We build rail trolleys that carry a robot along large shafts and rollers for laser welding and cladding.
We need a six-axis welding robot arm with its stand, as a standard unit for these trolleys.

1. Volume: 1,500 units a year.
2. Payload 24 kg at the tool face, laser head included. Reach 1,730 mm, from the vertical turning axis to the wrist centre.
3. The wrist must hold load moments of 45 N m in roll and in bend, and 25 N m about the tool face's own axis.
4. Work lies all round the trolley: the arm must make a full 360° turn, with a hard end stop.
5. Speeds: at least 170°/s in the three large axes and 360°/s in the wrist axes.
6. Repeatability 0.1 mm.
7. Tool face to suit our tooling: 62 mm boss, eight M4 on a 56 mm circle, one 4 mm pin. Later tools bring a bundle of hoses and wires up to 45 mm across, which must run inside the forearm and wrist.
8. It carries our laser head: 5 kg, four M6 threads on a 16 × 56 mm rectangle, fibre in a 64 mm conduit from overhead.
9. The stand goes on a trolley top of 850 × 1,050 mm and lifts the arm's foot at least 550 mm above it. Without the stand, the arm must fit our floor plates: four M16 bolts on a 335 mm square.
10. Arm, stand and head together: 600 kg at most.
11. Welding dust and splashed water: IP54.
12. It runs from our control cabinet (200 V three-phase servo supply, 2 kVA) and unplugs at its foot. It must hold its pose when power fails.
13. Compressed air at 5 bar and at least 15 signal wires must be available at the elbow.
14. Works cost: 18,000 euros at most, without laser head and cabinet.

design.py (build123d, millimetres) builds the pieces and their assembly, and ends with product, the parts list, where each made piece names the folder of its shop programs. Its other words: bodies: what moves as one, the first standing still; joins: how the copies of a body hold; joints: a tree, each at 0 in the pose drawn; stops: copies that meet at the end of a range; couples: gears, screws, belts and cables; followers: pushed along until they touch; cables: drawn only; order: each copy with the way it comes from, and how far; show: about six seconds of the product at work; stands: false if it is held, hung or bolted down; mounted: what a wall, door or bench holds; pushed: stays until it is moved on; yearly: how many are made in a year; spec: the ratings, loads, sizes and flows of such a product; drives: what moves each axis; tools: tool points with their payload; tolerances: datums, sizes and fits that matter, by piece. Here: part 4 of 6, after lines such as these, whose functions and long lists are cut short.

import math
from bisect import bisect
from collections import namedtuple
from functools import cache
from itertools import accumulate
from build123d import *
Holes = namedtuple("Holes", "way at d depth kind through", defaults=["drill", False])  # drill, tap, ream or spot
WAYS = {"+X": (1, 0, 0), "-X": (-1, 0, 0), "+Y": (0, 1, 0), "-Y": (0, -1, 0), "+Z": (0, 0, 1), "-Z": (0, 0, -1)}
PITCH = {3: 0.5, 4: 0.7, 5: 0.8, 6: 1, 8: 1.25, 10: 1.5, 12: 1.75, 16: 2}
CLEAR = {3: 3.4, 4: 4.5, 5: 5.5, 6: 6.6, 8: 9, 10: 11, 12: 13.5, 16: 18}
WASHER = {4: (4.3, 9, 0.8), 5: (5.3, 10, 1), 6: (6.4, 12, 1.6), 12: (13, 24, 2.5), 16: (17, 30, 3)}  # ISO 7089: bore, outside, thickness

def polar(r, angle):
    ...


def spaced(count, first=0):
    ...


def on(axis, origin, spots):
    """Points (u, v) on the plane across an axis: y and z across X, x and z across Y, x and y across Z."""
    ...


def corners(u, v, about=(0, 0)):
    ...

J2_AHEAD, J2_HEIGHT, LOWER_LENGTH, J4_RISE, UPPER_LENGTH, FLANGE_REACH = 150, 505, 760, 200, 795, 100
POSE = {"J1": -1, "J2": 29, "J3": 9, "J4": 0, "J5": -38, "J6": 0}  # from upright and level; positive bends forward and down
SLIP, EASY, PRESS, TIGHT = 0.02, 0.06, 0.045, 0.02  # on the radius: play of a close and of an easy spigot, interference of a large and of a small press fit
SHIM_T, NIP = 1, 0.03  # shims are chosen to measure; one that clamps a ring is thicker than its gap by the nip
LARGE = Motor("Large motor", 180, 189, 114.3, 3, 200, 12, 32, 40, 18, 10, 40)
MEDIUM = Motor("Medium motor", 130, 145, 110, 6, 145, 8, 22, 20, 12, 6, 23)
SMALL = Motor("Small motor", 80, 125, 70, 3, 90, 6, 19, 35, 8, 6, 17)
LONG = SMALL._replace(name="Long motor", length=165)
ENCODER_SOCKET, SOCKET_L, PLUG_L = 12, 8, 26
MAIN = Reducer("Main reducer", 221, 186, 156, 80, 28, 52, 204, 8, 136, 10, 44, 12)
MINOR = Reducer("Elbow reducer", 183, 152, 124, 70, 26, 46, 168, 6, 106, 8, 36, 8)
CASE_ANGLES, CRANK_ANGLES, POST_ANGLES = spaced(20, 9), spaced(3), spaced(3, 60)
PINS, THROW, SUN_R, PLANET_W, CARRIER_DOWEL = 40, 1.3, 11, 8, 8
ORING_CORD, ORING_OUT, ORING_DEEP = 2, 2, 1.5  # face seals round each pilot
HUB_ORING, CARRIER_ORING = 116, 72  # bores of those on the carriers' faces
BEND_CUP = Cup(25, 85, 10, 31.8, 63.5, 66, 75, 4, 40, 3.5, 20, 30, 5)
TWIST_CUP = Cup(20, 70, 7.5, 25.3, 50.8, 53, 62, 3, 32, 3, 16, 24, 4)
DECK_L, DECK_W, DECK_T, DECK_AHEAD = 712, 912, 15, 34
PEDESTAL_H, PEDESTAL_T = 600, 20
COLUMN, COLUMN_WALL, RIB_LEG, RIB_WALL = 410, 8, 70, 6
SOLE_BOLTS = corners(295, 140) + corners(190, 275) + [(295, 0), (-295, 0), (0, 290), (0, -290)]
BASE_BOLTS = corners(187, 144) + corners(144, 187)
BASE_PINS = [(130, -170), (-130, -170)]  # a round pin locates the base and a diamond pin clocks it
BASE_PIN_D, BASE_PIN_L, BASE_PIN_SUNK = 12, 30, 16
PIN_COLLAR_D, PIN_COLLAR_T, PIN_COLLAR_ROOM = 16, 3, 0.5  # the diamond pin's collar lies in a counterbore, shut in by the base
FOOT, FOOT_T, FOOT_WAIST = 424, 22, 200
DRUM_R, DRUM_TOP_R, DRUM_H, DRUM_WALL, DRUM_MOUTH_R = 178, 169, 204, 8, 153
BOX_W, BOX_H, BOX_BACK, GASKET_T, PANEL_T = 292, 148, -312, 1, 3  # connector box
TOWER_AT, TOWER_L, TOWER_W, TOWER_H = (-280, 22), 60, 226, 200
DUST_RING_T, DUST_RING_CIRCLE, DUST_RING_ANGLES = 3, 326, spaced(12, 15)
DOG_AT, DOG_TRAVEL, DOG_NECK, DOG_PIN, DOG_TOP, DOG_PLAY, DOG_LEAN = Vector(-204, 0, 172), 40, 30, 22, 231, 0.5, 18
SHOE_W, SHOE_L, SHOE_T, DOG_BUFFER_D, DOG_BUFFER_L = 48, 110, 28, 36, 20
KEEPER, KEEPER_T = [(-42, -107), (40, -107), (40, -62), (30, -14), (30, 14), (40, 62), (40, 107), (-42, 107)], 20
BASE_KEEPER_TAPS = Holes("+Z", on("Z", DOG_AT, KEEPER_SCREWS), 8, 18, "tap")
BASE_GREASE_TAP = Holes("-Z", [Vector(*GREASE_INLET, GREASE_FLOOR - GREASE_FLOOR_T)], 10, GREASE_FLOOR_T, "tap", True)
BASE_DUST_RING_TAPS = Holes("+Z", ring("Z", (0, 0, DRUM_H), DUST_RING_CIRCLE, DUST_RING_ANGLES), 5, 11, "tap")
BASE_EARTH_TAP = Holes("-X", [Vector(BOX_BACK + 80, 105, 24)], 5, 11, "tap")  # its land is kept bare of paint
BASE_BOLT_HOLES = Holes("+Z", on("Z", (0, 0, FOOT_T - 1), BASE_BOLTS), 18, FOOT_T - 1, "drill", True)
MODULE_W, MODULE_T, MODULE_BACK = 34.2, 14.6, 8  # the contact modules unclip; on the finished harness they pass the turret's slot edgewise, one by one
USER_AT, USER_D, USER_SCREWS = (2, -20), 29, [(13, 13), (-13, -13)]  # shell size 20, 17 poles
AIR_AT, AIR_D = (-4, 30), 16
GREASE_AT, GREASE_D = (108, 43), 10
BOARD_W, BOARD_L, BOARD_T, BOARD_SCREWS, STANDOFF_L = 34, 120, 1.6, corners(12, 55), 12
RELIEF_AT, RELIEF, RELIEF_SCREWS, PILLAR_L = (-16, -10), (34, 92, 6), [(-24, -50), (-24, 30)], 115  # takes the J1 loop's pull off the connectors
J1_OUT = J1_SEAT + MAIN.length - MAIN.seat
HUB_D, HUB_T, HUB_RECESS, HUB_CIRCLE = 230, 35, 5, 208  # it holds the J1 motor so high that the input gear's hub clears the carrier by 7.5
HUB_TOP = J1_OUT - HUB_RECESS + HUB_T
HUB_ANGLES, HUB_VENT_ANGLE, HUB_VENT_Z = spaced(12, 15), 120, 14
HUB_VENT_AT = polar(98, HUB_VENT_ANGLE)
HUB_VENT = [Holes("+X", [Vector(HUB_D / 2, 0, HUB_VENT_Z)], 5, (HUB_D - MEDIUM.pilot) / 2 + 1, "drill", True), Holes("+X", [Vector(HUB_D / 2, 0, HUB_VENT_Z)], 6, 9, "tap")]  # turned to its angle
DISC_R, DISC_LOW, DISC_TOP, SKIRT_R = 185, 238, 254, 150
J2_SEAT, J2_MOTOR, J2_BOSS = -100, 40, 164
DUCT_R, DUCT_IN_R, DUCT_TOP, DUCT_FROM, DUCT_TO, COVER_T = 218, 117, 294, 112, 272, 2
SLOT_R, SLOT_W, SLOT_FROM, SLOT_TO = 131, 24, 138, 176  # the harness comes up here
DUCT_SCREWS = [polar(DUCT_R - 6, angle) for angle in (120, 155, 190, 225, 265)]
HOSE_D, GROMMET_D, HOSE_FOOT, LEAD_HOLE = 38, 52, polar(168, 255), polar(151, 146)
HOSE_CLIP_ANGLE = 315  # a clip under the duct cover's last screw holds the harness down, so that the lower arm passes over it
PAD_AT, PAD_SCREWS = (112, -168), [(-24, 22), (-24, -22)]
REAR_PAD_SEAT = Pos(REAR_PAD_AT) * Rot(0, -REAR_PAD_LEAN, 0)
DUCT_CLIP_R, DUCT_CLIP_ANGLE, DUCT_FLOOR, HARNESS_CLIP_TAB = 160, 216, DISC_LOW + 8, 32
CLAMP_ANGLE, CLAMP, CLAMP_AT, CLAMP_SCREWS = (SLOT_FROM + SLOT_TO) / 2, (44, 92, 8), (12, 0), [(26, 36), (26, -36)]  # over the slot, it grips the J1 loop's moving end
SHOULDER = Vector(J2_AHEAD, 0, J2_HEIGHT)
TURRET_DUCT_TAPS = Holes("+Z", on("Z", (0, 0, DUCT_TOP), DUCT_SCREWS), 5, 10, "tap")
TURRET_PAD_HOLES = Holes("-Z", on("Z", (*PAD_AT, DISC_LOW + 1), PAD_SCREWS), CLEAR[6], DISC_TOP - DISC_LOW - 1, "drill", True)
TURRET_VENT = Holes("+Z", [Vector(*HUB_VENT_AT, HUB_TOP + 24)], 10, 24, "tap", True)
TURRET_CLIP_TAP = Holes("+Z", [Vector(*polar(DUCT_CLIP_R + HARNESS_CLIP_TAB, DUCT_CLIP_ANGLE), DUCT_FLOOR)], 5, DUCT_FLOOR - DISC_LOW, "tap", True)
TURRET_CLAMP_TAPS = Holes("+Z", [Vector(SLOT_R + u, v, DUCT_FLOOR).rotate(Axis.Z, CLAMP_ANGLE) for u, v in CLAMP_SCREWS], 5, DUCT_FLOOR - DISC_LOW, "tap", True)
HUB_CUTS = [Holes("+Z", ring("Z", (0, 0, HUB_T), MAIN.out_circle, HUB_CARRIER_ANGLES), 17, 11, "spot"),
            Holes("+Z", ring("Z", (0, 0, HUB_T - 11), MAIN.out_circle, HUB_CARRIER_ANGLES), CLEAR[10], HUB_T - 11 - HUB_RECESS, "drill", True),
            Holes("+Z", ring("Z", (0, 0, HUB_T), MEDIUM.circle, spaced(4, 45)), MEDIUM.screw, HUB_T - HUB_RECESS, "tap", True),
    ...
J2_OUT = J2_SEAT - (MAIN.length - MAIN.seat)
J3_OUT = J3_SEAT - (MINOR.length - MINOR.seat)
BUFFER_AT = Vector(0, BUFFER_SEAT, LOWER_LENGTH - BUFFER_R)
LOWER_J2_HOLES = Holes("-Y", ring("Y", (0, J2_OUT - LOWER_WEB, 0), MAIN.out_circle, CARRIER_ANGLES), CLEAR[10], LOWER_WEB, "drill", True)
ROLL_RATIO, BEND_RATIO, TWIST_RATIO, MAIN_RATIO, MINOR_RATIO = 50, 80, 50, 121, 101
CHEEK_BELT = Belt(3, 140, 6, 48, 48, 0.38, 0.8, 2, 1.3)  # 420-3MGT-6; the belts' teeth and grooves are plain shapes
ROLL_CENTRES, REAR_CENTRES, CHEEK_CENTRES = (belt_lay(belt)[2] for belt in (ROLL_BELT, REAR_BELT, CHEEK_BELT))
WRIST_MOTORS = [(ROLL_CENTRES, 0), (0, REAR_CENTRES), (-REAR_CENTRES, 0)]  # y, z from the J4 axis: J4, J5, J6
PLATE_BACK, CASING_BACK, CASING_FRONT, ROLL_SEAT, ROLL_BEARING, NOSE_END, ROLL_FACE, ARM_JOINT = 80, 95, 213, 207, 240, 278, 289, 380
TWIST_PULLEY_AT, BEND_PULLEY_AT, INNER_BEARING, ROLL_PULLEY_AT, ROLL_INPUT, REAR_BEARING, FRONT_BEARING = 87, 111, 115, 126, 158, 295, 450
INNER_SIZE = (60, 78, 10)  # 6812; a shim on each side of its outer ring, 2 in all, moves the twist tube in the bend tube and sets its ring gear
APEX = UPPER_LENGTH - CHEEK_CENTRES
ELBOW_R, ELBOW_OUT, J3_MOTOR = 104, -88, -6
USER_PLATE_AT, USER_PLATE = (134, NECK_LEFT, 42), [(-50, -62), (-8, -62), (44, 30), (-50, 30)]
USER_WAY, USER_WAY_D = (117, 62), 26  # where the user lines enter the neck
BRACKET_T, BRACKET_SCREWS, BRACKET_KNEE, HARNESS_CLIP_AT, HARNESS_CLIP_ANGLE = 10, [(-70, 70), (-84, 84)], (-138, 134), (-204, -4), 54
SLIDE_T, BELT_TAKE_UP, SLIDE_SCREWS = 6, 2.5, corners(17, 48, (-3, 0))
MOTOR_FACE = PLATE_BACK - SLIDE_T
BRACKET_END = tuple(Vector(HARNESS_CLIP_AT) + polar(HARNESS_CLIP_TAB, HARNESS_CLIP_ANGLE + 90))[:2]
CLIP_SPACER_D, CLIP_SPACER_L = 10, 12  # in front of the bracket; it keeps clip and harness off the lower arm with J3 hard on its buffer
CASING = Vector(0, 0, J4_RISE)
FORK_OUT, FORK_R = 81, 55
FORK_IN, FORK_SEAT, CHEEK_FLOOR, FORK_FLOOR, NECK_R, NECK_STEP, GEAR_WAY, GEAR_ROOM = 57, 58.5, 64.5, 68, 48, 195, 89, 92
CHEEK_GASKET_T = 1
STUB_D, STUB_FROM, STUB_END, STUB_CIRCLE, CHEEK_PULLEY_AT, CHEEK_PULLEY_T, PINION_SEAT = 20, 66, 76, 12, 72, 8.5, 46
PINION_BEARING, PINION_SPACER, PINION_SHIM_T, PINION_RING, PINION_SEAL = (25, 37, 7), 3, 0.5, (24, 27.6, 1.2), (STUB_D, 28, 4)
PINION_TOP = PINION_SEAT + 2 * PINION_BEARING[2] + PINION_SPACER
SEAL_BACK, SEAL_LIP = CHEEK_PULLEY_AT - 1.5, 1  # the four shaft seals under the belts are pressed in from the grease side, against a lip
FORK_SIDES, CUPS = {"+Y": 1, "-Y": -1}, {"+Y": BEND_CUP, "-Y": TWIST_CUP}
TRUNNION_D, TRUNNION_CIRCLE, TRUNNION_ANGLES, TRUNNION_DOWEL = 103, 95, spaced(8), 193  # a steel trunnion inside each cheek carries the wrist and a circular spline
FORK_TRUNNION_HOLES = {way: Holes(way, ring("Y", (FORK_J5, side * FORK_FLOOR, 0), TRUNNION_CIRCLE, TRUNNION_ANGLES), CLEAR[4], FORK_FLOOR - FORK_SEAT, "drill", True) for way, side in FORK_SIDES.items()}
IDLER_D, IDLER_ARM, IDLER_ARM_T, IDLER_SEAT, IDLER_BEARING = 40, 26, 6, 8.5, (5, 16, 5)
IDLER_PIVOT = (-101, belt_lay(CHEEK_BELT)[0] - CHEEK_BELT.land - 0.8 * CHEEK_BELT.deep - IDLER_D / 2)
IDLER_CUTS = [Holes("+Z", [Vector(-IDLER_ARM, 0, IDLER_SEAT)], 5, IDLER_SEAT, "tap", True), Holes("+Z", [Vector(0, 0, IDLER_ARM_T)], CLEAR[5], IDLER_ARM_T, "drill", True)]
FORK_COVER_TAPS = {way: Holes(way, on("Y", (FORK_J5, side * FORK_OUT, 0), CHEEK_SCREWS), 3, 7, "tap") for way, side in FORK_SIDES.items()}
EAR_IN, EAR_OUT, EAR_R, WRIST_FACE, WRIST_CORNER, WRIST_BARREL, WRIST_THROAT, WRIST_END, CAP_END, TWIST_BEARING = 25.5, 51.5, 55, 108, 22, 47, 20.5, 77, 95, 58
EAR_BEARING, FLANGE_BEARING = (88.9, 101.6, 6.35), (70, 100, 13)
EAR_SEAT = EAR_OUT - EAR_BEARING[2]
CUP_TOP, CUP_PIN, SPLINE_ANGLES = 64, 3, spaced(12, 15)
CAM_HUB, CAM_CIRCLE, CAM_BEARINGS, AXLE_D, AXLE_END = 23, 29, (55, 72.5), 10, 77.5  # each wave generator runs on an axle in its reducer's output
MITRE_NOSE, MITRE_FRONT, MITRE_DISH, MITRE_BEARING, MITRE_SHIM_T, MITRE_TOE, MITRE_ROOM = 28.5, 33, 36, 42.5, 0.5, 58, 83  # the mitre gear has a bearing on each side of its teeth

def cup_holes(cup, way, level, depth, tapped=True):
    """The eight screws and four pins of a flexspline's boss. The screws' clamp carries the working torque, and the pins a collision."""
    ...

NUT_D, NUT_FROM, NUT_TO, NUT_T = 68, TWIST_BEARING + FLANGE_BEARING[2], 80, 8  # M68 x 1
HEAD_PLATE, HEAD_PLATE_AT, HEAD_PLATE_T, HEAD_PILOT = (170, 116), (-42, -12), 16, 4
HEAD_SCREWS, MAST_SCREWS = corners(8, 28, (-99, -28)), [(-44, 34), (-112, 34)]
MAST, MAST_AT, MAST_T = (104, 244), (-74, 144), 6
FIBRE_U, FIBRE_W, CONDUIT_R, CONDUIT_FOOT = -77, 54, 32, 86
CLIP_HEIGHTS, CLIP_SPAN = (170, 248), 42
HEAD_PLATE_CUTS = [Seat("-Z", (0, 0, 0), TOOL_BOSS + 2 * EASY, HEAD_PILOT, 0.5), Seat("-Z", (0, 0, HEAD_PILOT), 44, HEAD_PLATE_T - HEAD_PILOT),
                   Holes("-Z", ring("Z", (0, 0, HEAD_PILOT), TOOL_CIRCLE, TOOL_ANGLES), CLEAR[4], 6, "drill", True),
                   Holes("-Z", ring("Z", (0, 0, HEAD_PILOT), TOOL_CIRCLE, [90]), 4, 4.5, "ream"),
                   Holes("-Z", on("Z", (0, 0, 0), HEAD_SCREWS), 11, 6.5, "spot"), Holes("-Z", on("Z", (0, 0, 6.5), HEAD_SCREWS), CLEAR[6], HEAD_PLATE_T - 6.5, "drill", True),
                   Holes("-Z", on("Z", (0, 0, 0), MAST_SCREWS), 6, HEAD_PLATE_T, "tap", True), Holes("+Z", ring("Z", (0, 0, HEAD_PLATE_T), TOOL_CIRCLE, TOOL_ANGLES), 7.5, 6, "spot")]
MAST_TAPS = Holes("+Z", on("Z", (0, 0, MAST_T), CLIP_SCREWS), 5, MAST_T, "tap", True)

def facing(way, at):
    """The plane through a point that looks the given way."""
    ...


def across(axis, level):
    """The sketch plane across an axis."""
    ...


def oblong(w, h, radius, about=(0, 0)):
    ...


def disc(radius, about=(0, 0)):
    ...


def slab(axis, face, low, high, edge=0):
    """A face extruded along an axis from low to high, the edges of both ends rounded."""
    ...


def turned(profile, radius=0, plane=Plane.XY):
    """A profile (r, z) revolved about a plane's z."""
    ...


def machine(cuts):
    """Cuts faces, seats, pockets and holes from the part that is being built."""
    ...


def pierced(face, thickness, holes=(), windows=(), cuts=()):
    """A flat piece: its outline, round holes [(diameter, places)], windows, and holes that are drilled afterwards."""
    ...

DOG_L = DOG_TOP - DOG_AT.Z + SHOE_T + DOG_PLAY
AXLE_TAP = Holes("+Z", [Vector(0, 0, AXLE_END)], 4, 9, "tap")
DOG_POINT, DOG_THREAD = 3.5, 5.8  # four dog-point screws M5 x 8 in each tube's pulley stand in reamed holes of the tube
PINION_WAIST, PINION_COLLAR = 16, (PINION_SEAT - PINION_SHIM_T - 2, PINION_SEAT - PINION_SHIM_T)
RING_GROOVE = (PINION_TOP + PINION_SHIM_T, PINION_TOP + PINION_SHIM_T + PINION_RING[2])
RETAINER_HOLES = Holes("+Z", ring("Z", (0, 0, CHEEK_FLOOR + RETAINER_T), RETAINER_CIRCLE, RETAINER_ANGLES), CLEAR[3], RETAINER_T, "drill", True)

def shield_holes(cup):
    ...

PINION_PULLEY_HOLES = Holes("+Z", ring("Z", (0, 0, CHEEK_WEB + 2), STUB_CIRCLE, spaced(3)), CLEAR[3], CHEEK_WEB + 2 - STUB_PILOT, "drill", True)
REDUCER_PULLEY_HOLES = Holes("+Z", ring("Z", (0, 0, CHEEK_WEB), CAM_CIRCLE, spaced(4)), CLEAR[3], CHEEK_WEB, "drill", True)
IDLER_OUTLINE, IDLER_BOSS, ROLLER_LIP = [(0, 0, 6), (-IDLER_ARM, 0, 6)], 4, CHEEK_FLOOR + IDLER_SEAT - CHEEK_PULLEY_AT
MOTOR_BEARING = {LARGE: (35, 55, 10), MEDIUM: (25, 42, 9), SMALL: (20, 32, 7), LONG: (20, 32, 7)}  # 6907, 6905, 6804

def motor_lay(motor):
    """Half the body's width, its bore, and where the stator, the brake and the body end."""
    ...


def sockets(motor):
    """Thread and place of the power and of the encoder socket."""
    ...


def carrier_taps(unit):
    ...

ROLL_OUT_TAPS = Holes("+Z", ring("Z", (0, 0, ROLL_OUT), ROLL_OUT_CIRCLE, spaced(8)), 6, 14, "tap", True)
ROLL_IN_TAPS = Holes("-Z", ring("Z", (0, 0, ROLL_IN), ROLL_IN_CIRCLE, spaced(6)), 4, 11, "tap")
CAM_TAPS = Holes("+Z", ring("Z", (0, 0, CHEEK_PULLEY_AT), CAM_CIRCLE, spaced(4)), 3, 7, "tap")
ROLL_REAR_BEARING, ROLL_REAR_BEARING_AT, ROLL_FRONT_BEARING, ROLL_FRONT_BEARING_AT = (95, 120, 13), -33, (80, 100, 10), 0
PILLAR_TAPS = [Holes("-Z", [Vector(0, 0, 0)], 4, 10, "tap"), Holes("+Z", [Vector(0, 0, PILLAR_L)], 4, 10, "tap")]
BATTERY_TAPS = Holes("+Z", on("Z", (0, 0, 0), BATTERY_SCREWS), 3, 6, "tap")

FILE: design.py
# ================================================================ laser head and its bracket
def make_head_plate():
    with BuildPart() as plate:
        extrude(oblong(*HEAD_PLATE, 8, HEAD_PLATE_AT), amount=HEAD_PLATE_T)
        machine(HEAD_PLATE_CUTS)
    return plate.part


def make_conduit_mast():
    return pierced(oblong(*MAST, 4, MAST_AT), MAST_T, [(CLEAR[6], MAST_SCREWS)], cuts=[MAST_TAPS])


HEAD_TAPS = Holes("-Z", on("Z", (0, 0, HEAD_PLATE_T), HEAD_SCREWS), 6, 13, "tap")


def make_head_optics():
    with BuildPart() as head:
        for low, high, wide in ((-162, -112, 94), (-113, -48, 90), (-49, 18, 72)):  # cover glass drawer, mirror block, collimator
            add(slab("Y", oblong(wide, 80, 5, (wide / 2 - 116, HEAD_PLATE_T + 40)), low, high, 2))
        add([slab("Z", oblong(24, high, 3, (-62, v)), 90, 102, 1.5) for v, high in ((-10, 46), (-66, 30), (-128, 50))])
        add([slab("Z", disc(4, at), 90, 99) for at in corners(36, 24, (-70, -82)) + corners(36, 16, (-70, -138))])
        add(slab("Y", disc(24, (FIBRE_U, FIBRE_W)), -170, -150), mode=Mode.SUBTRACT)  # the beam's window
        machine([HEAD_TAPS])
    return head.part


def make_head_scanner():
    with BuildPart() as scanner:
        add(slab("X", oblong(92, 78, 10, (-98, 60)), -22, 84, 3))
        with BuildSketch(across("X", 84)) as cover:
            with Locations((-98, 60)):
                Rectangle(84, 70)
            chamfer(cover.vertices(), 16)
        extrude(amount=16, taper=12)
        add([slab("X", disc(3.5, at), 80, 88) for at in corners(38, 31, (-98, 60))])
        add(slab("Z", oblong(40, 80, 8, (56, -98)), 90, 104, 3))
    return scanner.part


def make_head_socket():
    return slab("X", oblong(44, 32, 3, (-88, 56)), 100, 120, 2)


def make_head_knob():
    return slab("X", disc(16, (-70, 56)), -126, -116, 2)


def make_head_galvo():
    with BuildPart() as galvo:
        add([slab("Y", oblong(46, 50, 4), -52, -16, 3), slab("Y", oblong(18, 36, 5, (-6, 0)), -18, 40, 4), slab("Y", disc(6, (-6, 0)), 38, 54)])
    return galvo.part


def make_head_fibre_socket():
    return turned([(0, 18), (25, 18), (25, 56), (20, 62), (20, CONDUIT_FOOT - 2), (0, CONDUIT_FOOT - 2)], plane=facing("+Y", (FIBRE_U, 0, FIBRE_W)))


CONDUIT_TOP, CONDUIT_BEND, CONDUIT_LEAN = 270, 260, 30


def make_fibre_conduit():
    """The end of the corrugated conduit that brings the fibre from overhead."""
    wave = [(CONDUIT_R - deep, z + step) for z in range(CONDUIT_FOOT, CONDUIT_TOP - 11, 12) for deep, step in ((1.5, 0), (0, 4), (0, 7), (1.5, 11))]
    with BuildPart() as conduit:
        add(turned([(27, CONDUIT_FOOT), *wave, (CONDUIT_R - 1.5, CONDUIT_TOP), (27, CONDUIT_TOP)]))
        bend = Axis((CONDUIT_BEND, 0, CONDUIT_TOP), (0, 1, 0))
        revolve(conduit.faces().sort_by(Axis.Z)[-1], bend, CONDUIT_LEAN)
    return conduit.part


@cache
def make_conduit_clip():
    with BuildPart() as clip:
        add([slab("Y", disc(CONDUIT_R + 2, (0, CONDUIT_R)), -7, 7), slab("Z", oblong(2 * CONDUIT_R + 4, 14, 0), 0, CONDUIT_R), slab("Z", oblong(2 * CLIP_SPAN + 16, 14, 3), 0, 2)])
        add([slab("Y", disc(CONDUIT_R, (0, CONDUIT_R)), -8, 8), slab("Z", oblong(2 * CONDUIT_R, 16, 0), -3, CONDUIT_R)], mode=Mode.SUBTRACT)
        machine([Holes("+Z", on("Z", (0, 0, 2), [(CLIP_SPAN, 0), (-CLIP_SPAN, 0)]), CLEAR[5], 2)])
    return clip.part


# ================================================================ where the links stand
def place(at, z, x):
    return Location(Plane(Vector(at), WAYS[x], WAYS[z]))


BASE = Pos(0, 0, DECK_T + PEDESTAL_H) * Rot(0, 0, -90)
TURRET = BASE * Rot(0, 0, POSE["J1"])
LOWER = TURRET * Pos(SHOULDER) * Rot(0, POSE["J2"], 0)
ELBOW = LOWER * Pos(0, 0, LOWER_LENGTH) * Rot(0, POSE["J3"], 0)
J4_LINE = ELBOW * Pos(CASING)
UPPER = J4_LINE * Rot(POSE["J4"], 0, 0)
FOREARM = UPPER * Pos(ARM_JOINT, 0, 0)
WRIST = UPPER * Pos(UPPER_LENGTH, 0, 0) * Rot(0, POSE["J5"], 0)
FLANGE = WRIST * Rot(POSE["J6"], 0, 0)


def station(link, x, y=0, z=0):
    """The place of a round piece on a link's x axis."""
    return link * place((x, y, z), "+X", "+Y")


def spot(link, *point):
    return [round(v, 4) for v in (link * Pos(Vector(*point))).position]


def toward(link, way):
    return [round(v, 7) for v in ((link * Pos(Vector(WAYS.get(way, way)))).position - link.position).normalized()]


FLIP = Rot(180, 0, 0)
DECK, SOLE, TOP = BASE * Pos(0, 0, -PEDESTAL_H - DECK_T), BASE * Pos(0, 0, -PEDESTAL_H), BASE * Pos(0, 0, -PEDESTAL_T)
PANEL = BASE * place((BOX_BACK - GASKET_T, 0, BOX_H / 2), "-X", "-Y")
PANEL_FACE, LID = PANEL * Pos(0, 0, PANEL_T), BASE * Pos(*TOWER_AT, TOWER_H)
RELIEF_PLATE, EARTH = PANEL * Pos(0, 0, -PILLAR_L - RELIEF[2]), BASE * Location(facing("-X", BASE_EARTH_TAP.at[0]))
HOSE_GROMMET, LEAD_GROMMET = TURRET * Pos(*HOSE_FOOT, DUCT_TOP), TURRET * Pos(*LEAD_HOLE, DUCT_TOP)
BOARD = LID * Pos(0, 0, -STANDOFF_L) * FLIP
HUB = TURRET * Pos(0, 0, J1_OUT - HUB_RECESS)
DOG, GREASE_UNION = BASE * Pos(DOG_AT - (0, 0, SHOE_T + DOG_PLAY)), BASE * Location(facing("-Z", BASE_GREASE_TAP.at[0]))
DUCT_CLIP = TURRET * Pos(*polar(DUCT_CLIP_R, DUCT_CLIP_ANGLE), DUCT_FLOOR) * Rot(0, 0, DUCT_CLIP_ANGLE + 90)
LOOP_CLAMP, CLIP_INSERT = TURRET * Rot(0, 0, CLAMP_ANGLE) * Pos(SLOT_R, 0, DUCT_FLOOR), DUCT_CLIP * place((0, 0, HOSE_D / 2 + 2), "+X", "+Y")
HOSE_CLIP = TURRET * Pos(*DUCT_SCREWS[-1], DUCT_TOP + COVER_T) * Rot(0, 0, HOSE_CLIP_ANGLE) * Pos(0, HARNESS_CLIP_TAB)
USER_GROMMET = ELBOW * place((USER_WAY[0], ELBOW_OUT, USER_WAY[1]), "-Y", "+X")

USER_PANEL = ELBOW * place(Vector(USER_PLATE_AT) + (0, PANEL_T, 0), "-Y", "+X")
HEAD = station(FLANGE, FLANGE_REACH - HEAD_PILOT)
LEFT, RIGHT = (UPPER * place((UPPER_LENGTH, 0, 0), way, "+X") for way in FORK_SIDES)  # on J5, z outward
LEFT_PINION, RIGHT_PINION = (side * Pos(-CHEEK_CENTRES, 0, 0) for side in (LEFT, RIGHT))
LEFT_EAR, RIGHT_EAR = (WRIST * place((0, 0, 0), way, "+X") for way in FORK_SIDES)
RINGS = UPPER * place((APEX, 0, 0), "-X", "+Y")
MOTORS = {"J1": (MEDIUM, "turret", TURRET * place((0, 0, HUB_TOP), "-Z", "-X")),
          "J2": (LARGE, "turret", TURRET * place(SHOULDER + (0, J2_MOTOR, 0), "-Y", "+Z")),
          "J3": (MEDIUM, "elbow", ELBOW * place((0, J3_MOTOR, 0), "-Y", "+Z")),
          "J4": (LONG, "elbow", station(J4_LINE, MOTOR_FACE, *WRIST_MOTORS[0]) * Rot(0, 0, -90)),
          "J5": (SMALL, "elbow", station(J4_LINE, MOTOR_FACE, *WRIST_MOTORS[1])),
          "J6": (SMALL, "elbow", station(J4_LINE, MOTOR_FACE, *WRIST_MOTORS[2]) * Rot(0, 0, 90))}
ROTORS = {axis: at * Rot(0, 0, -90 * (size in (SMALL, LONG))) for axis, (size, _, at) in MOTORS.items()}
# unit, body and place of its case, body and place of its carrier
REDUCERS = {"J1": (MAIN, "frame", BASE * Pos(0, 0, J1_OUT - MAIN.length), "turret", TURRET * Pos(0, 0, J1_OUT - MAIN.length)),
            "J2": (MAIN, "turret", TURRET * place(SHOULDER + (0, J2_OUT + MAIN.length, 0), "-Y", "+X"), "lower arm", LOWER * place((0, J2_OUT + MAIN.length, 0), "-Y", "+X")),
            "J3": (MINOR, "elbow", ELBOW * place((0, J3_OUT + MINOR.length, 0), "-Y", "+X"), "lower arm", LOWER * place((0, J3_OUT + MINOR.length, LOWER_LENGTH), "-Y", "+X"))}
INPUT_REACH = {"J1": HUB_TOP - J1_OUT + MAIN.length, "J2": J2_MOTOR - J2_OUT - MAIN.length + PLANET_W, "J3": J3_MOTOR - J3_OUT - MINOR.length + PLANET_W}

# ================================================================ parts list
BLUE, NAVY, DECK_BLUE = "#0d55c8 paint", "#16288c paint", "#2a5ca8 paint"
IRON, CAST_ALUMINIUM, ALUMINIUM, GEAR_STEEL, PLATE, SHEET = "ductile iron", "aluminium A356", "aluminium 6061-T6", "case-hardening steel 16MnCr5", "mild steel S235", "steel DC01"
RING_SHARES = (("inner", 0.3), ("outer", 0.7))  # of a bearing's mass
PIECES = {}


def made(material, finish, *names):
    for name in names:
        PIECES[name] = {"folder": name.lower().replace(" ", "_"), "material": material, "finish": finish}


def bought(name, sold_as, material, finish, grams, *taps):
    PIECES[name] = {"bought": sold_as, "material": material, "finish": finish, "grams": grams, **({"threads": list(taps)} if taps else {})}


def bearing_grams(bore, outside, wide, share=1):
    return round(share * (outside ** 2 - bore ** 2) * wide / 220)


def thread(d, pitch, start, end, male=False):
    return {"male": male, "d": d, "pitch": pitch, "from": list(start), "to": list(end)}


def threads(*cuts):
    return [thread(cut.d, PITCH[cut.d], at, at - Vector(WAYS[cut.way]) * cut.depth) for cut in cuts if isinstance(cut, Holes) and cut.kind == "tap" for at in cut.at]


made(PLATE, DECK_BLUE, "Deck")
made(PLATE, NAVY, "Pedestal sole", "Pedestal column", "Pedestal rib")
made(PLATE, "#62665f paint", "Pedestal top")
made(IRON, BLUE, "Base", "Turret", "Lower arm", "Wrist body")
made(CAST_ALUMINIUM, BLUE, "Elbow housing", "Roll housing", "Forearm")
made(ALUMINIUM, BLUE, "Arm tube", "Motor plate", "Wrist cap")
made(SHEET, BLUE, "Connector plate", "Battery hatch", "Blanking plate", "Board lid", "Duct cover", "Arm cover", "User plate", "Belt cover")
made(PLATE, BLUE, "Equipment plate")
made("structural steel S355", BLUE, "Dog keeper")
made(PLATE, "blackened steel", "Motor slide")
made(PLATE, "black paint", "Harness bracket")
made("aluminium 5052-H32", BLUE, "Cheek cover")
made("steel C45", "blackened steel", "Turret hub", "Bend spacer", "Twist spacer", "Flange nut", "Bend trunnion", "Twist trunnion", "Bend axle", "Twist axle", "Mitre nose", "Dog shoe")
made("steel C45", BLUE, "Roll shaft")
made("structural steel S355", "blackened steel", "Bend tube", "Twist tube", "Stop dog")
made(GEAR_STEEL, "steel", "Bend ring gear", "Twist ring gear", "Bend pinion", "Twist pinion", "Mitre gear", "Tool flange")
made(ALUMINIUM, "aluminium", "Roll motor pulley", "Roll pulley", "Bend motor pulley", "Twist motor pulley", "Bend tube pulley", "Twist tube pulley", "Pinion pulley", "Reducer pulley", "Head plate", "Conduit mast")
made(ALUMINIUM, "black anodised aluminium", "Guide tube", "Guide collar", "Idler arm", "Idler roller", "Bend retainer", "Twist retainer", "Bend shield", "Twist shield")
made(GEAR_STEEL, "blackened steel", "Wrist sleeve")
made(SHEET, "black zinc steel", "Dust ring")
for _part in ("retainer", "spacer"):  # alike in both cheeks
    PIECES[f"Twist {_part}"]["folder"] = PIECES[f"Bend {_part}"]["folder"]
made("rubber NBR", "black rubber", "Panel gasket", "Cheek gasket")
made("FR4", "green plastic", "Backup board")
for _motor, _rating, _grams, _amps in ((LARGE, "2.9 kW, 18.6 N m, 24 A, to 4000 rpm", 17000, 70), (MEDIUM, "1.3 kW, 8.3 N m, 11 A, to 4000 rpm", 7600, 30),
                                       (SMALL, "750 W, 2.39 N m, 4 A, to 6000 rpm", 2900, 14), (LONG, "1.5 kW, 2.9 N m at 5000 rpm, 8 A, to 6000 rpm", 4100, 20)):
    _unit = f"AC servo motor 200 V {_rating}, flange {_motor.flange}, with 24 V spring brake and absolute encoder"
    bought(f"{_motor.name} case", _unit, "aluminium", "black paint", round(0.2 * _grams), *[thread(d, 1, at.position, (at * Pos(0, 0, SOCKET_L)).position, True) for d, at in sockets(_motor)])
    bought(f"{_motor.name} plug", f"keyed round power plug M{_motor.socket}, 630 V {_amps} A, three phases, earth and brake", "zinc", "black plastic", 3 * _motor.socket, thread(_motor.socket, 1, (0, 0, 0), (0, 0, SOCKET_L)))
    bought(f"{_motor.name} rotor", _unit, "steel", "steel", round(0.22 * _grams), thread(6, 1, (0, 0, _motor.shaft_l), (0, 0, _motor.shaft_l - 14)))
    for _part, _material, _finish, _share in (("stator", "steel", "copper", 0.36), ("brake", "steel", "zinc steel", 0.17), ("encoder", "FR4", "green plastic", 0.009), ("cap", "aluminium", "black paint", 0.02)):
        bought(f"{_motor.name} {_part}", _unit, _material, _finish, round(_share * _grams))
    bought(f"{_motor.name} bearing", _unit, "bearing steel", "steel", bearing_grams(*MOTOR_BEARING[_motor]))
    bought(f"{_motor.name} seal", _unit, "rubber", "black rubber", _motor.shaft / 20)
CYCLOIDAL = {MAIN: (f"cycloidal reducer, size 125, {MAIN_RATIO} to 1, 1225 N m, with input gear", 13900), MINOR: (f"cycloidal reducer, size 60, {MINOR_RATIO} to 1, 600 N m, with input gear", 8400)}
for _reducer, (_unit, _grams) in CYCLOIDAL.items():
    for _part, _finish, _share in (("case", "blackened steel", 0.24), ("carrier", "steel", 0.38), ("disc", "steel", 0.09), ("crank", "steel", 0.045), ("bearing", "steel", 0.03)):
        bought(f"{_reducer.name} {_part}", _unit, "bearing steel", _finish, round(_share * _grams), *(threads(carrier_taps(_reducer)) if _part == "carrier" else []))
    bought(f"{_reducer.name} seal", _unit, "rubber", "black rubber", 40)
for _axis, (_reducer, *_) in REDUCERS.items():
    bought(f"{_axis} input gear", CYCLOIDAL[_reducer][0], "steel", "steel", 3 * INPUT_REACH[_axis] + 40)
_unit = f"strain wave reducer, hollow unit 50, {ROLL_RATIO} to 1, 245 N m, bore 74, with two ball bearings and two FKM seals on its input and a grease port"
bought("Roll circular spline", _unit, "cast iron", "grey steel", 3600)
bought("Roll flexspline", _unit, "alloy steel", "steel", 750, *threads(ROLL_OUT_TAPS))
bought("Roll wave generator", _unit, "bearing steel", "steel", 1500, *threads(ROLL_IN_TAPS))
bought("Roll rear seal", _unit, "rubber", "black rubber", 35)
bought("Roll inner seal", _unit, "rubber", "black rubber", 30)
for _name, _size in (("Roll rear bearing", ROLL_REAR_BEARING), ("Roll front bearing", ROLL_FRONT_BEARING)):
    for _ring, _share in RING_SHARES:
        bought(f"{_name} {_ring} ring", _unit, "bearing steel", "steel", bearing_grams(*_size, _share))
for _name, _cup, _rating, _grams in (("Bend", BEND_CUP, f"{BEND_RATIO} to 1, 82 N m", 420), ("Twist", TWIST_CUP, f"{TWIST_RATIO} to 1, 33 N m", 280)):
    _unit = f"strain wave reducer, high-torque cup component set {_cup.size}, {_rating}"
    bought(f"{_name} circular spline", _unit, "cast iron", "grey steel", round(0.4 * _grams))
    bought(f"{_name} flexspline", _unit, "alloy steel", "steel", round(0.15 * _grams))
    bought(f"{_name} wave generator", _unit, "bearing steel", "steel", round(0.45 * _grams), *threads(CAM_TAPS))
BEARINGS = {"Roll bearing": ("crossed roller bearing", 100, 150, 20), "Tube bearing": ("ball bearing 6814-2RS", 70, 90, 10), "Inner tube bearing": ("ball bearing 6812-2RS", *INNER_SIZE),
            "Bend pinion bearing": ("ball bearing 6805", *PINION_BEARING), "Twist pinion bearing": ("ball bearing 6805", *PINION_BEARING),
            "Bend bearing": ("thin section bearing, four-point, sealed", *EAR_BEARING), "Idler": ("ball bearing 625-ZZ", *IDLER_BEARING), "Flange bearing": ("crossed roller bearing", *FLANGE_BEARING),
            "Mitre bearing": ("thin section bearing, four-point", 60, 76, 8), "Mitre nose bearing": ("ball bearing 6807", 35, 47, 7), "Cam bearing": ("ball bearing 6800-2RS", AXLE_D, 19, 5),
            "Guide bearing": ("ball bearing 6711-2RS", 55, 68, 7)}
SHIMS = {"Roll shim": (136, 149.8, SHIM_T + NIP), "Roll shaft shim": (101, 109, SHIM_T + NIP), "Bend tube shim": (83.8, 89.8, SHIM_T), "Twist tube shim": (73, 77.8, SHIM_T), "Trunnion shim": (89, 93, SHIM_T), "Flange shim": (91, 99.8, SHIM_T),
         "Mitre shim": (60.2, 65, MITRE_SHIM_T), "Mitre nose shim": (35.2, 39, MITRE_SHIM_T),
         "Pinion shim": (25.2, 28, PINION_SHIM_T), "Bend shim": (33.2, 36.8, PINION_SPACER), "Twist shim": (33.2, 36.8, PINION_SPACER)}
for _name, (_bore, _outside, _thick) in SHIMS.items():
    bought(_name, f"ground shim ring {_bore:g} x {_outside:g} x {_thick:g}, in steps of 0.01", "steel", "steel", round((_outside ** 2 - _bore ** 2) * _thick / 162, 1))
for _name, (_kind, _bore, _outside, _wide) in BEARINGS.items():
    for _ring, _share in RING_SHARES:
        bought(f"{_name} {_ring} ring", f"{_kind} {_bore} x {_outside} x {_wide}", "bearing steel", "steel", max(bearing_grams(_bore, _outside, _wide, _share), 1))
bought("Needle cage", "needle roller cage K 60 x 65 x 20", "bearing steel", "steel", 52)
bought("Tube spring", "wave spring for a bearing of 90, 5 free, 200 N at 3", "spring steel", "steel", 9)
bought("Snap ring", "snap ring for a bore of 78, 1.5 thick", "spring steel", "blackened steel", 7)
bought("Pinion ring", "snap ring for a shaft of 25, 1.2 thick", "spring steel", "blackened steel", 1)
PIECES["Snap ring"]["flexible"] = PIECES["Pinion ring"]["flexible"] = True
bought("Tolerance ring", "tolerance ring 53 x 55 x 7", "spring steel", "steel", 3)
bought("Dog screw", "set screw with dog point, ISO 4028 M5 x 8", "steel", "blackened steel", 1, thread(5, PITCH[5], (0, 0, 0), (0, 0, -DOG_THREAD), True))
bought("Axle washer", "large washer ISO 7093, 4.3 x 12 x 1", "steel", "zinc steel", 1)
bought("Swivel seal", "V-ring seal VL 300, nbr", "rubber", "black rubber", 35)
bought("Roll seal", "rotary shaft seal 110 x 140 x 12, type A, nbr", "rubber", "black rubber", 110)
bought("Flange seal", "rotary shaft seal 62 x 72 x 6, fkm", "rubber", "black rubber", 12)
bought("Guide seal", "rotary shaft seal 53 x 63 x 4, nbr", "rubber", "black rubber", 8)
bought("Sleeve seal", "rotary lip seal 53 x 63 x 4, fkm, without a metal case, for a closed groove", "rubber", "black rubber", 4)
bought("Cam seal", "rotary shaft seal 35 x 45 x 5, fkm", "rubber", "black rubber", 6)
bought("Pinion seal", "rotary shaft seal 20 x 28 x 4, fkm", "rubber", "black rubber", 3)
PIECES["Flange nut"]["threads"] = [thread(NUT_D, 1, (0, 0, 0), (0, 0, NUT_T))]
PIECES["Tool flange"]["threads"] = [thread(NUT_D, 1, (0, 0, NUT_FROM + 1.5), (0, 0, NUT_TO), True)]
bought("Rear belt", "timing belt HTD 5M, high-power grade, 9 wide, endless, 385 long", "rubber", "black rubber", 13)
bought("Roll belt", "timing belt HTD 5M, high-power grade, 9 wide, endless, 430 long", "rubber", "black rubber", 15)
bought("Cheek belt", "timing belt GT3 3MGT, 6 wide, endless, 420 long", "rubber", "black rubber", 7)
ORINGS = {"Hub O-ring": HUB_ORING, "Carrier O-ring": CARRIER_ORING, "Vent O-ring": 12, **{f"{unit.name} O-ring": round(pilot) + 2 * ORING_OUT - ORING_CORD for unit, pilot in (
    (MAIN, MAIN.body), (MINOR, MINOR.body), (LARGE, LARGE.pilot), (MEDIUM, MEDIUM.pilot), (SMALL, SMALL.pilot), (LONG, LONG.pilot))}}
PIECES.update({name: {"bought": f"ORING {bore}x{ORING_CORD}"} for name, bore in ORINGS.items()})
bought("Diamond pin", "diamond locating pin with collar 16 x 3, hardened, shank ground to 12 p6 x 13, head 11.95 x 14", "steel", "steel", 23)
bought("Grease plug", "screw plug M10, steel, hexagon socket 5", "steel", "zinc steel", 6, thread(10, 1.5, (0, 0, 0), (0, 0, -8), True))
bought("Stop pad", "urethane stop cap 100 x 64 x 66, 90 Shore A, two M6 inserts", "rubber", "black rubber", 260, *threads(Holes("-Z", on("Z", (0, 0, 0), PAD_SCREWS), 6, 13, "tap")))
bought("Rear stop pad", "urethane buffer 40 x 15, 90 Shore A, with a stud M8", "rubber", "black rubber", 42, thread(8, PITCH[8], (0, 0, 0), (0, 0, -15), True))
bought("Elbow buffer", "urethane sleeve 24 x 46 x 25, 90 Shore A", "rubber", "black rubber", 36)
bought("Dog buffer", "urethane sleeve 22 x 36 x 20, 90 Shore A", "rubber", "black rubber", 15)
bought("Wrist plug", "screw plug M6, steel, hexagon socket 3", "steel", "zinc steel", 2, thread(6, 1, (0, 0, 0), (0, 0, -6), True))
bought("Grease union", "straight tube union M10 for a tube of 8", "brass", "nickel", 16, thread(GREASE_D, 1.5, (0, 0, 0), (0, 0, -8), True))
bought("Grease port", "bulkhead grease inlet M10 with check valve, for a tube of 8", "brass", "nickel", 20, thread(GREASE_D, 1.5, (0, 0, 0), (0, 0, -14), True))
bought("Grease port nut", "panel nut M10", "brass", "nickel", 3, thread(GREASE_D, 1.5, (0, 0, 0), (0, 0, 5)))
bought("User grommet", "slit plug grommet for two cables, hole 26, EPDM", "rubber", "black rubber", 5)
bought("Slot liner", "slit polyurethane cable bush for a slot of 24", "rubber", "black rubber", 4)
bought("Hose clamp", "split rubber clamp block for a hose of 38, EPDM", "rubber", "black rubber", 45)
bought("Grommet", "slit grommet for ten cables, hole 52, sheet 2, EPDM", "rubber", "black rubber", 15)
bought("Lead grommet", "slit grommet for four cables, hole 52, sheet 2, EPDM", "rubber", "black rubber", 15)
bought("Strain relief", "split cable clamp frame with a rubber insert for each cable", "PA6", "black plastic", 20)
bought("Loop clamp", "split cable clamp frame with a rubber insert for each cable, two M5", "PA6", "black plastic", 32)
bought("Clip insert", "slit insert for ten cables, for a P-clip 38, EPDM", "rubber", "black rubber", 15)
bought("Relief pillar", "steel spacer pillar, hexagon 8, 115 long, M4 in both ends", "steel", "zinc steel", 48, *threads(*PILLAR_TAPS))
bought("Earth lug", "crimp ring terminal M5, 4 mm2", "copper", "zinc steel", 2)
bought("Harness clip", "P-clip 38 with rubber lining", "steel", "zinc steel", 24)
bought("Clip spacer", "steel spacer sleeve 5.3 x 10 x 12", "steel", "zinc steel", 5)
bought("Encoder plug", "keyed round plug M12, 8 poles, 30 V 2 A", "zinc", "black plastic", 20, thread(ENCODER_SOCKET, 1, (0, 0, 0), (0, 0, SOCKET_L)))
# a module of 40 A each for J1 and J3, two of 70 A for J2, two of 16 A for the wrist motors and the brakes
MODULES = {"Power": ["Power module 40 A", *["Power module 70 A"] * 2, "Power module 40 A", *["Power connector insert"] * 2], "Encoder": ["Encoder connector insert"] * 2, "User": ["User connector insert"]}
for _name, _unit, _finish, _grams in (("Power", "heavy-duty modular panel connector, size 24 B, 400 V, six modules: 4 poles 70 A, 6 poles 40 A, 16 poles 16 A, and earth, keyed", "grey paint", 260),
                                      ("Encoder", "heavy-duty modular panel connector, size 6 B, two modules: 24 poles, 50 V 10 A, keyed", "grey paint", 140),
                                      ("User", "round panel connector, shell 20, 17 poles, keyed, with cap", "zinc steel", 36)):
    bought(f"{_name} connector", _unit, "aluminium", _finish, _grams)
    for _module in MODULES[_name]:
        bought(_module, _unit, "PC", "grey plastic", 24)
bought("Air port", "bulkhead air union Rc 3/8, M16 x 1.5", "brass", "nickel", 45, thread(AIR_D, 1.5, (0, 0, 0), (0, 0, -16), True))
bought("Air port nut", "panel nut M16 x 1.5", "brass", "nickel", 7, thread(AIR_D, 1.5, (0, 0, 0), (0, 0, 5)))
bought("Battery pack", "lithium battery pack 3.6 V 3.6 Ah, fused, with lead and keyed plug", "plastic", "white plastic", 36)
bought("Battery holder", "cradle for a battery pack, two M3 inserts", "ABS", "black plastic", 18, *threads(BATTERY_TAPS))
bought("Board standoff", "brass board pillar, 12 long, tapped M3 right through", "brass", "brass", 2, thread(3, 0.5, (0, 0, 0), (0, 0, STANDOFF_L)))
_unit = "laser process head with two-mirror scanner"
bought("Head optics", _unit, "aluminium", "#a59a80 paint", 2400, *threads(HEAD_TAPS))
bought("Head scanner", _unit, "aluminium", "#4f86c0 paint", 1500)
bought("Head galvo", _unit, "aluminium", "black plastic", 300)
bought("Head socket", _unit, "aluminium", "black plastic", 40)
bought("Head knob", _unit, "aluminium", "black plastic", 20)
bought("Head fibre socket", _unit, "aluminium", "black plastic", 300)
bought("Fibre conduit", "corrugated conduit 64, polyamide", "PA6", "#9a9c98 plastic", 260)
bought("Conduit clip", "saddle clip 64, zinc-plated steel", "steel", "zinc steel", 40)

# ================================================================ order of assembly; each step also gives its copies their place and body
PLACES, BODIES, JOINS = {}, {"frame": []}, []


def copies(piece, body, *places):
    names = [f"{piece}-{len(PLACES.setdefault(piece, [])) + k + 1}" for k in range(len(places))]
    PLACES[piece] += places
    BODIES.setdefault(body, []).extend(names)
    return names


def put(names, link, way, travel):
    return {"put": names, "from": toward(link, way), "travel": travel}


def fit(piece, body, places, way="+Z", travel=60, join=None):
    """Copies that come in along an axis of their own."""
    places = places if isinstance(places, list) else [places]
    names = copies(piece, body, *places)
    JOINS.extend([name, *join] for name in names if join)
    return put(names, places[0], way, travel)


def standard(piece, size, body, places, finish=None, **how):
    PIECES[piece] = {"bought": size, **({"finish": finish} if finish else {})}
    return fit(piece, body, places, **how)


def screws(piece, size, body, link, holes, grip=0, finish=None):
    """A screw in each hole; its head bears grip above where the hole begins."""
    return standard(piece, size, body, [link * Location(facing(holes.way, at)) * Pos(0, 0, grip) for at in holes.at], finish, travel=int(size.split("x")[1]) + 30)


def singly(step):
    """The copies of a step one after the other, where they lie all round a piece."""
    return [{**step, "put": [name]} for name in step["put"]]


def over(link, spots, level=0):
    return [link * Pos(u, v, level) for u, v in spots]


def bench(name, link, way, travel, *steps):
    """A group that is built aside, and the step that brings it in."""
    return [{"group": name, "steps": list(steps)}, put(["@" + name], link, way, travel)]


def bearing(name, inner_body, outer_body, at, way, travel, shaft=None, housing=None):
    """One ring is pressed, on the shaft or into the housing; the other slides between its shoulders."""
    inner, outer = copies(f"{name} inner ring", inner_body, at), copies(f"{name} outer ring", outer_body, at)
    JOINS.extend([ring_copy, seat, "press"] for ring_copy, seat in zip(inner + outer, (shaft, housing)) if seat)
    return put(inner + outer, at, way, travel)


def reducer(axis):
    unit, fixed, case, moving, carrier = REDUCERS[axis]
    seal = fit(f"{unit.name} O-ring", fixed, case * Pos(0, 0, unit.seat + ORING_DEEP / 2), travel=80)
    parts = [*copies(f"{unit.name} case", fixed, case), *copies(f"{unit.name} bearing", fixed, case * Pos(0, 0, unit.seat - 2 - unit.race), case * Pos(0, 0, unit.top + 2)),
             *copies(f"{unit.name} seal", fixed, case * Pos(0, 0, unit.length - 8) * FLIP), *copies(f"{unit.name} carrier", moving, carrier),
             *copies(f"{unit.name} disc", moving, carrier * Pos(THROW, 0, unit.seat), carrier * Pos(-THROW, 0, (unit.seat + unit.top) / 2 + 0.5)),
             *copies(f"{unit.name} crank", moving, *over(carrier, [polar(unit.crank, angle) for angle in CRANK_ANGLES]))]
    return [seal, put(parts, case, "+Z", 120),
            standard(f"{unit.name} case screw", {MAIN: "ISO4762 M8x40", MINOR: "ISO4762 M6x35"}[unit], fixed, over(case, [polar(unit.circle / 2, angle) for angle in CASE_ANGLES], unit.top), travel=70)]


def carrier_dowel(axis, link):
    """Pressed into the link on the bench. It slides into the carrier, so that no press force goes through the reducer.
    It only indexes the link: the spigot centres it, the screws carry the torque, and the encoder is zeroed afterwards."""
    unit, _, _, moving, carrier = REDUCERS[axis]
    return standard("Carrier dowel", "ISO2338 8x16", moving, carrier * Pos(unit.out_circle / 2, 0, unit.length - 8), way="-Z", join=(link, "press"))


def motor(axis, *on_shaft):
    """A motor, built up on the bench with what sits on its shaft, then screwed on and plugged in."""
    size, body, at = MOTORS[axis]
    wide, brake_end = MOTOR_BEARING[size][2], motor_lay(size)[3]
    parts = [name for part in ("case", "stator", "brake", "encoder", "cap") for name in copies(f"{size.name} {part}", body, at)]
    parts += [*copies(f"{size.name} bearing", body, at * Pos(0, 0, -size.plate), at * Pos(0, 0, brake_end - wide)),
              *copies(f"{size.name} seal", body, at * Pos(0, 0, size.pilot_h - 3)), *copies(f"{size.name} rotor", f"{axis} rotor", ROTORS[axis])]
    steps = [put(parts, at, "-Z", 50), fit(f"{size.name} O-ring", body, at * Pos(0, 0, -ORING_DEEP / 2))]
    fixing = [standard(f"{size.name} screw", {LARGE: "ISO4762 M12x35", MEDIUM: "ISO4762 M8x25", SMALL: "ISO4762 M6x16", LONG: "ISO4762 M6x16"}[size], body,
                       over(at * FLIP, [polar(size.circle / 2, angle) for angle in spaced(4, 45)], size.plate), travel=45)]
    if size in (SMALL, LONG):
        slots = [slot * FLIP for slot in over(ROTORS[axis], SLIDE_SCREWS)]
        steps += [fit("Motor slide", body, ROTORS[axis]), *fixing]
        fixing = [standard("Slide washer", "ISO7089 M5", body, slots, travel=20), standard("Slide screw", "ISO4762 M5x16", body, [slot * Pos(0, 0, WASHER[5][2]) for slot in slots], travel=30)]
    return [*bench(f"{axis} drive", at, "-Z", 140, *steps, *on_shaft), *fixing,
            *[fit(piece, body, at * socket, travel=15) for piece, (_, socket) in zip((f"{size.name} plug", "Encoder plug"), sockets(size))]]


def input_gear(axis, screw):
    return [fit(f"{axis} input gear", f"{axis} rotor", ROTORS[axis]), standard(f"{axis} gear screw", screw, f"{axis} rotor", ROTORS[axis] * Pos(0, 0, INPUT_REACH[axis]))]


def hub_with_set_screws(piece, body, at, taps, way="+Z"):
    return [fit(piece, body, at, way), *[standard("Set screw", "ISO4026 M4x5", body, at * Location(facing(tap.way, tap.at[0])) * Pos(0, 0, 5.5 - tap.depth), travel=12) for tap in taps]]


def tube_pulley(piece, body, at, taps, tube_r, turn=0):
    return [fit(piece, body, at, "-Z"), *[fit("Dog screw", body, at * Rot(0, 0, turn) * Location(facing(tap.way, (0, 0, tap.at[0].Z))) * Pos(0, 0, tube_r - SLIP + DOG_THREAD), travel=25) for tap in taps]]


def trunnion(name, side, ear):
    return [bearing("Bend bearing", "upper arm", "wrist", ear * Pos(0, 0, EAR_SEAT), "+Z", 40, housing="Wrist body-1"),
            fit("Trunnion shim", "upper arm", side * Pos(0, 0, EAR_OUT)), fit(f"{name} trunnion", "upper arm", side)]


def output_pins(cup, body, carrier, ear):
    pins = cup_holes(cup, "+Z", CUP_TOP - cup.length + cup.boss_t, cup.boss_t)[1]
    return standard("Output pin", "ISO2338 3x10", body, [ear * Pos(at - (0, 0, 10)) for at in pins.at], join=(carrier, "press"))


def wrist_reducer(name, output, side, ear, way, *flexspline):
    """The circular spline centres the trunnion in the cheek; the flexspline is pinned and screwed to the output before the wave generator goes in."""
    cup, cam, holes = CUPS[way], f"{name.lower()} input", FORK_TRUNNION_HOLES[way]
    return [fit(f"{name} circular spline", "upper arm", side),
            standard("Trunnion dowel", "ISO2338 4x10", "upper arm", side * Pos(*polar(TRUNNION_CIRCLE / 2, TRUNNION_DOWEL), FORK_SEAT - 4.5), join=("Forearm-1", "press")),  # tight in the cheek, sliding in the trunnion
            standard("Trunnion washer", "ISO7089 M4", "upper arm", [FOREARM * Location(facing(way, at)) for at in holes.at]),
            screws("Trunnion screw", "ISO4762 M4x16", "upper arm", FOREARM, holes, WASHER[4][2]), *flexspline,
            *bench(f"{name.lower()} cam set", side, "+Z", 40, fit(f"{name} wave generator", cam, side),
                   *[bearing("Cam bearing", output, cam, side * Pos(0, 0, at), end, 30, housing=f"{name} wave generator-1") for at, end in zip(CAM_BEARINGS, ("-Z", "+Z"))]),
            fit("Axle washer", output, ear * Pos(0, 0, AXLE_END)), screws("Axle screw", "ISO7380 M4x8", output, ear, AXLE_TAP, 1),
            *bench(f"{name.lower()} shield set", side, "+Z", 40, fit(f"{name} shield", "upper arm", side), fit("Cam seal", "upper arm", side * Pos(0, 0, SEAL_BACK) * FLIP, join=(f"{name} shield-1", "press"))),
            screws(f"{name} spline screw", f"ISO4762 M{cup.screw}x{4 * cup.screw + 4}", "upper arm", side, shield_holes(cup))]


def cheek(name, side, pinion, way):
    """Bevel pinion, belt drive and cover in one cheek."""
    driver, driven, idler, wide = f"{name.lower()} pinion", f"{name.lower()} input", f"{name.lower()} idler", PINION_BEARING[2]
    level, arm = Pos(0, 0, CHEEK_PULLEY_AT), side * Pos(*IDLER_PIVOT, CHEEK_FLOOR) * Rot(0, 0, 180)
    inner, outer = (bearing(f"{name} pinion bearing", driver, "upper arm", pinion * Pos(0, 0, at), "+Z", 40, f"{name} pinion-1") for at in (PINION_SEAT, PINION_TOP - wide))
    roller = fit("Idler roller", idler, arm * Pos(-IDLER_ARM, 0, IDLER_SEAT - ROLLER_LIP))
    return [*bench(f"{name.lower()} pinion set", side, "+Z", 60, fit(f"{name} pinion", driver, pinion), fit("Pinion shim", driver, pinion * Pos(0, 0, PINION_COLLAR[1])), inner,
                   fit(f"{name} spacer", driver, pinion * Pos(0, 0, PINION_SEAT + wide)), fit(f"{name} shim", "upper arm", pinion * Pos(0, 0, PINION_SEAT + wide)), outer,
                   fit("Pinion shim", driver, pinion * Pos(0, 0, PINION_TOP)), fit("Pinion ring", driver, pinion * Pos(0, 0, RING_GROOVE[0]))),
            *bench(f"{name.lower()} retainer set", side, "+Z", 40, fit(f"{name} retainer", "upper arm", pinion),
                   fit("Pinion seal", "upper arm", pinion * Pos(0, 0, SEAL_BACK) * FLIP, join=(f"{name} retainer-1", "press"))),
            screws("Retainer screw", "ISO7380 M3x10", "upper arm", pinion, RETAINER_HOLES),
            fit("Pinion pulley", driver, pinion * level), screws("Pinion screw", "ISO7380 M3x8", driver, pinion * level, PINION_PULLEY_HOLES),
            fit("Cheek belt", "upper arm", pinion * level * Pos(0, 0, (CHEEK_PULLEY_T - CHEEK_BELT.width) / 2)),
            fit("Reducer pulley", driven, side * level), screws("Pulley screw", "ISO7380 M3x10", driven, side * level, REDUCER_PULLEY_HOLES),
            fit("Idler arm", "upper arm", arm), screws("Idler arm screw", "ISO4762 M5x12", "upper arm", arm, IDLER_CUTS[1]),
            *bench(f"{idler} set", side, "+Z", 30, roller, bearing("Idler", "upper arm", idler, arm * Pos(IDLER_CUTS[0].at[0]), "+Z", 30, housing=roller["put"][0])),
            screws("Idler screw", "ISO7380 M5x12", "upper arm", arm, IDLER_CUTS[0], IDLER_BEARING[2]),
            fit("Cheek gasket", "upper arm", side * Pos(0, 0, FORK_OUT)), fit("Cheek cover", "upper arm", side * Pos(0, 0, FORK_OUT + CHEEK_GASKET_T)),
            screws("Cheek screw", "ISO7380 M3x8", "upper arm", FOREARM, FORK_COVER_TAPS[way], CHEEK_GASKET_T + COVER_T, BLUE)]


def connector(name, body, at):
    """The housing, and its modules clipped in one by one."""
    row = MODULES[name]
    return [fit(f"{name} connector", body, at),
            *[fit(module, body, at * Pos(0, (k - (len(row) - 1) / 2) * MODULE_T, 0), join=(f"{name} connector-1", "snap")) for k, module in enumerate(row)]]


def user_fittings(body, face, connector_at, air_at):
    at = face * Pos(*connector_at)
    return [put([*copies("User connector", body, at), *copies("User connector insert", body, at)], at, "+Z", 60), standard("User connector screw", "ISO4762 M3x6", body, over(at, USER_SCREWS, 3)),
            fit("Air port", body, face * Pos(*air_at)), fit("Air port nut", body, face * Pos(*air_at, -PANEL_T) * FLIP)]


RIBS = [SOLE * Rot(0, 0, angle) * Pos(COLUMN / 2 + (RIB_LEG + RIB_WALL) / math.sqrt(2), 0, PEDESTAL_T) * Rot(0, 0, 135) for angle in spaced(4)]
ROLL_UNIT, ROLL_SHAFT, ARM_TUBE, ROLL_PULLEY = station(J4_LINE, ROLL_SEAT), station(UPPER, ROLL_BEARING), station(UPPER, ROLL_FACE), station(J4_LINE, ROLL_PULLEY_AT) * Rot(0, 0, 180)
MAST_FACE, BRACKET = HEAD * Pos(0, 0, HEAD_PLATE_T + MAST_T), station(J4_LINE, PLATE_BACK - BRACKET_T)
HARNESS_CLIP = BRACKET * Pos(*HARNESS_CLIP_AT, BRACKET_T + CLIP_SPACER_L + 2) * Rot(0, 0, HARNESS_CLIP_ANGLE) * FLIP

CLIP_SPACER = BRACKET * Pos(*BRACKET_END, BRACKET_T)
# Cap screws are class 12.9. All screws, plugs and the flange nut go in with thread-locking compound, which also seals the through holes.
# Covers without a gasket are bedded in liquid sealant, which is not drawn
ORDER = [
    # pedestal and base
    fit("Deck", "frame", DECK),
    *bench("pedestal", BASE, "+Z", 100, fit("Pedestal sole", "frame", SOLE), fit("Pedestal column", "frame", SOLE * Pos(0, 0, PEDESTAL_T), join=("Pedestal sole-1", "weld")),
           fit("Pedestal rib", "frame", RIBS, travel=600, join=("Pedestal sole-1", "weld")), fit("Pedestal top", "frame", TOP, join=("Pedestal column-1", "weld"))),  # MAG fillet welds; the top is not faced after them
    *singly(standard("Pedestal washer", "ISO7089 M12", "frame", over(SOLE, SOLE_BOLTS, PEDESTAL_T))),
    *singly(standard("Pedestal bolt", "ISO4017 M12x35", "frame", over(SOLE, SOLE_BOLTS, PEDESTAL_T + 2.5))),
    standard("Base pin", "ISO2338 12x30", "frame", BASE * Pos(*BASE_PINS[0], -BASE_PIN_SUNK), join=("Pedestal top-1", "press")),
    fit("Diamond pin", "frame", BASE * Pos(*BASE_PINS[1], -BASE_PIN_SUNK - PIN_COLLAR_ROOM), join=("Pedestal top-1", "press")),  # its lands stand square to the line of the pins
    *bench("base set", BASE, "+Z", 60, fit("Base", "frame", BASE), fit("Grease union", "frame", GREASE_UNION, travel=150)),
    standard("Base washer", "ISO7089 M16", "frame", over(BASE, BASE_BOLTS, FOOT_T - 1)),
    screws("Base bolt", "ISO4762 M16x45", "frame", BASE, BASE_BOLT_HOLES, 3, "blackened steel"),
    *bench("dog set", BASE, "+Z", 60, fit("Dog shoe", "stop dog", DOG), fit("Stop dog", "stop dog", DOG, join=("Dog shoe-1", "press")), fit("Dog keeper", "frame", BASE * Pos(DOG_AT)),
           fit("Dog buffer", "stop dog", DOG * Pos(0, 0, DOG_L - DOG_BUFFER_L), join=("Stop dog-1", "press"))),
    screws("Keeper screw", "ISO4762 M8x35", "frame", BASE, BASE_KEEPER_TAPS, KEEPER_T),
    # J1
    *reducer("J1"),
    fit("Dust ring", "frame", BASE * Pos(0, 0, DRUM_H)), screws("Dust ring screw", "ISO4762 M5x12", "frame", BASE, BASE_DUST_RING_TAPS, DUST_RING_T, BLUE),
    fit("Hub O-ring", "turret", HUB * Pos(0, 0, HUB_RECESS + ORING_DEEP / 2)),
    *bench("turret set", TURRET, "+Z", 100, fit("Turret", "turret", TURRET),
           *bench("hub set", TURRET, "-Z", 80, fit("Turret hub", "turret", HUB), carrier_dowel("J1", "Turret hub-1"), fit("Vent O-ring", "turret", HUB * Pos(*HUB_VENT_AT, HUB_T - ORING_DEEP / 2)),
                  standard("Vent screw", "ISO4026 M6x6", "turret", HUB * Rot(0, 0, HUB_VENT_ANGLE) * Location(facing("+X", HUB_VENT[0].at[0] - (1, 0, 0))))),
           screws("Hub screw", "ISO4762 M8x40", "turret", HUB, HUB_CUTS[4]),
           fit("Swivel seal", "turret", TURRET * Pos(0, 0, DRUM_H + DUST_RING_T), "-Z", join=("Turret-1", "press")), fit("Rear stop pad", "turret", TURRET * REAR_PAD_SEAT),
           fit("Grease plug", "turret", TURRET * Pos(TURRET_VENT.at[0])),
           fit("Stop pad", "turret", TURRET * Pos(*PAD_AT, DISC_TOP)), screws("Pad screw", "ISO4762 M6x25", "turret", TURRET, TURRET_PAD_HOLES)),
    {"put": screws("J1 carrier screw", "ISO4762 M10x35", "turret", HUB, HUB_CUTS[1])["put"], "path": [[0, 0, 90], [round(260 * v, 2) for v in toward(TURRET, "+Y")]]},  # in under the hood from the left
    *motor("J1", *input_gear("J1", "ISO4762 M6x100")),
    fit("Slot liner", "turret", TURRET, travel=70, join=("Turret-1", "press")),
    fit("Loop clamp", "turret", LOOP_CLAMP), screws("Loop clamp screw", "ISO7380 M5x16", "turret", TURRET, TURRET_CLAMP_TAPS, CLAMP[2]),
    *bench("duct clip set", TURRET, "+Z", 60, fit("Harness clip", "turret", DUCT_CLIP), fit("Clip insert", "turret", CLIP_INSERT, join=("Harness clip-1", "press"))),
    screws("Harness clip screw", "ISO4762 M5x8", "turret", TURRET, TURRET_CLIP_TAP, 2),
    *bench("duct cover set", TURRET, "+Z", 20, fit("Duct cover", "turret", TURRET * Pos(0, 0, DUCT_TOP)),
           *[fit(piece, "turret", at, join=("Duct cover-1", "snap")) for piece, at in (("Grommet", HOSE_GROMMET), ("Lead grommet", LEAD_GROMMET))]),
    screws("Cover screw", "ISO7380 M5x10", "turret", TURRET, TURRET_DUCT_TAPS._replace(at=TURRET_DUCT_TAPS.at[:-1]), COVER_T),
    # J2
    *reducer("J2"), fit("Carrier O-ring", "lower arm", REDUCERS["J2"][4] * Pos(0, 0, MAIN.length + ORING_DEEP / 2)),
    *bench("lower arm set", LOWER, "-Y", 150, fit("Lower arm", "lower arm", LOWER, "-Y"), *[carrier_dowel(axis, "Lower arm-1") for axis in ("J2", "J3")]),
    screws("J2 carrier screw", "ISO4762 M10x35", "lower arm", LOWER, LOWER_J2_HOLES),
    *motor("J2", *input_gear("J2", "ISO4762 M6x90")),
    fit("Elbow buffer", "lower arm", LOWER * Location(facing("+Y", BUFFER_AT)), join=("Lower arm-1", "press")),
    # J3
    fit("Carrier O-ring", "lower arm", REDUCERS["J3"][4] * Pos(0, 0, MINOR.length + ORING_DEEP / 2), "-Z"),
    *bench("elbow set", ELBOW, "+Y", 150, fit("Elbow housing", "elbow", ELBOW), *reducer("J3")),
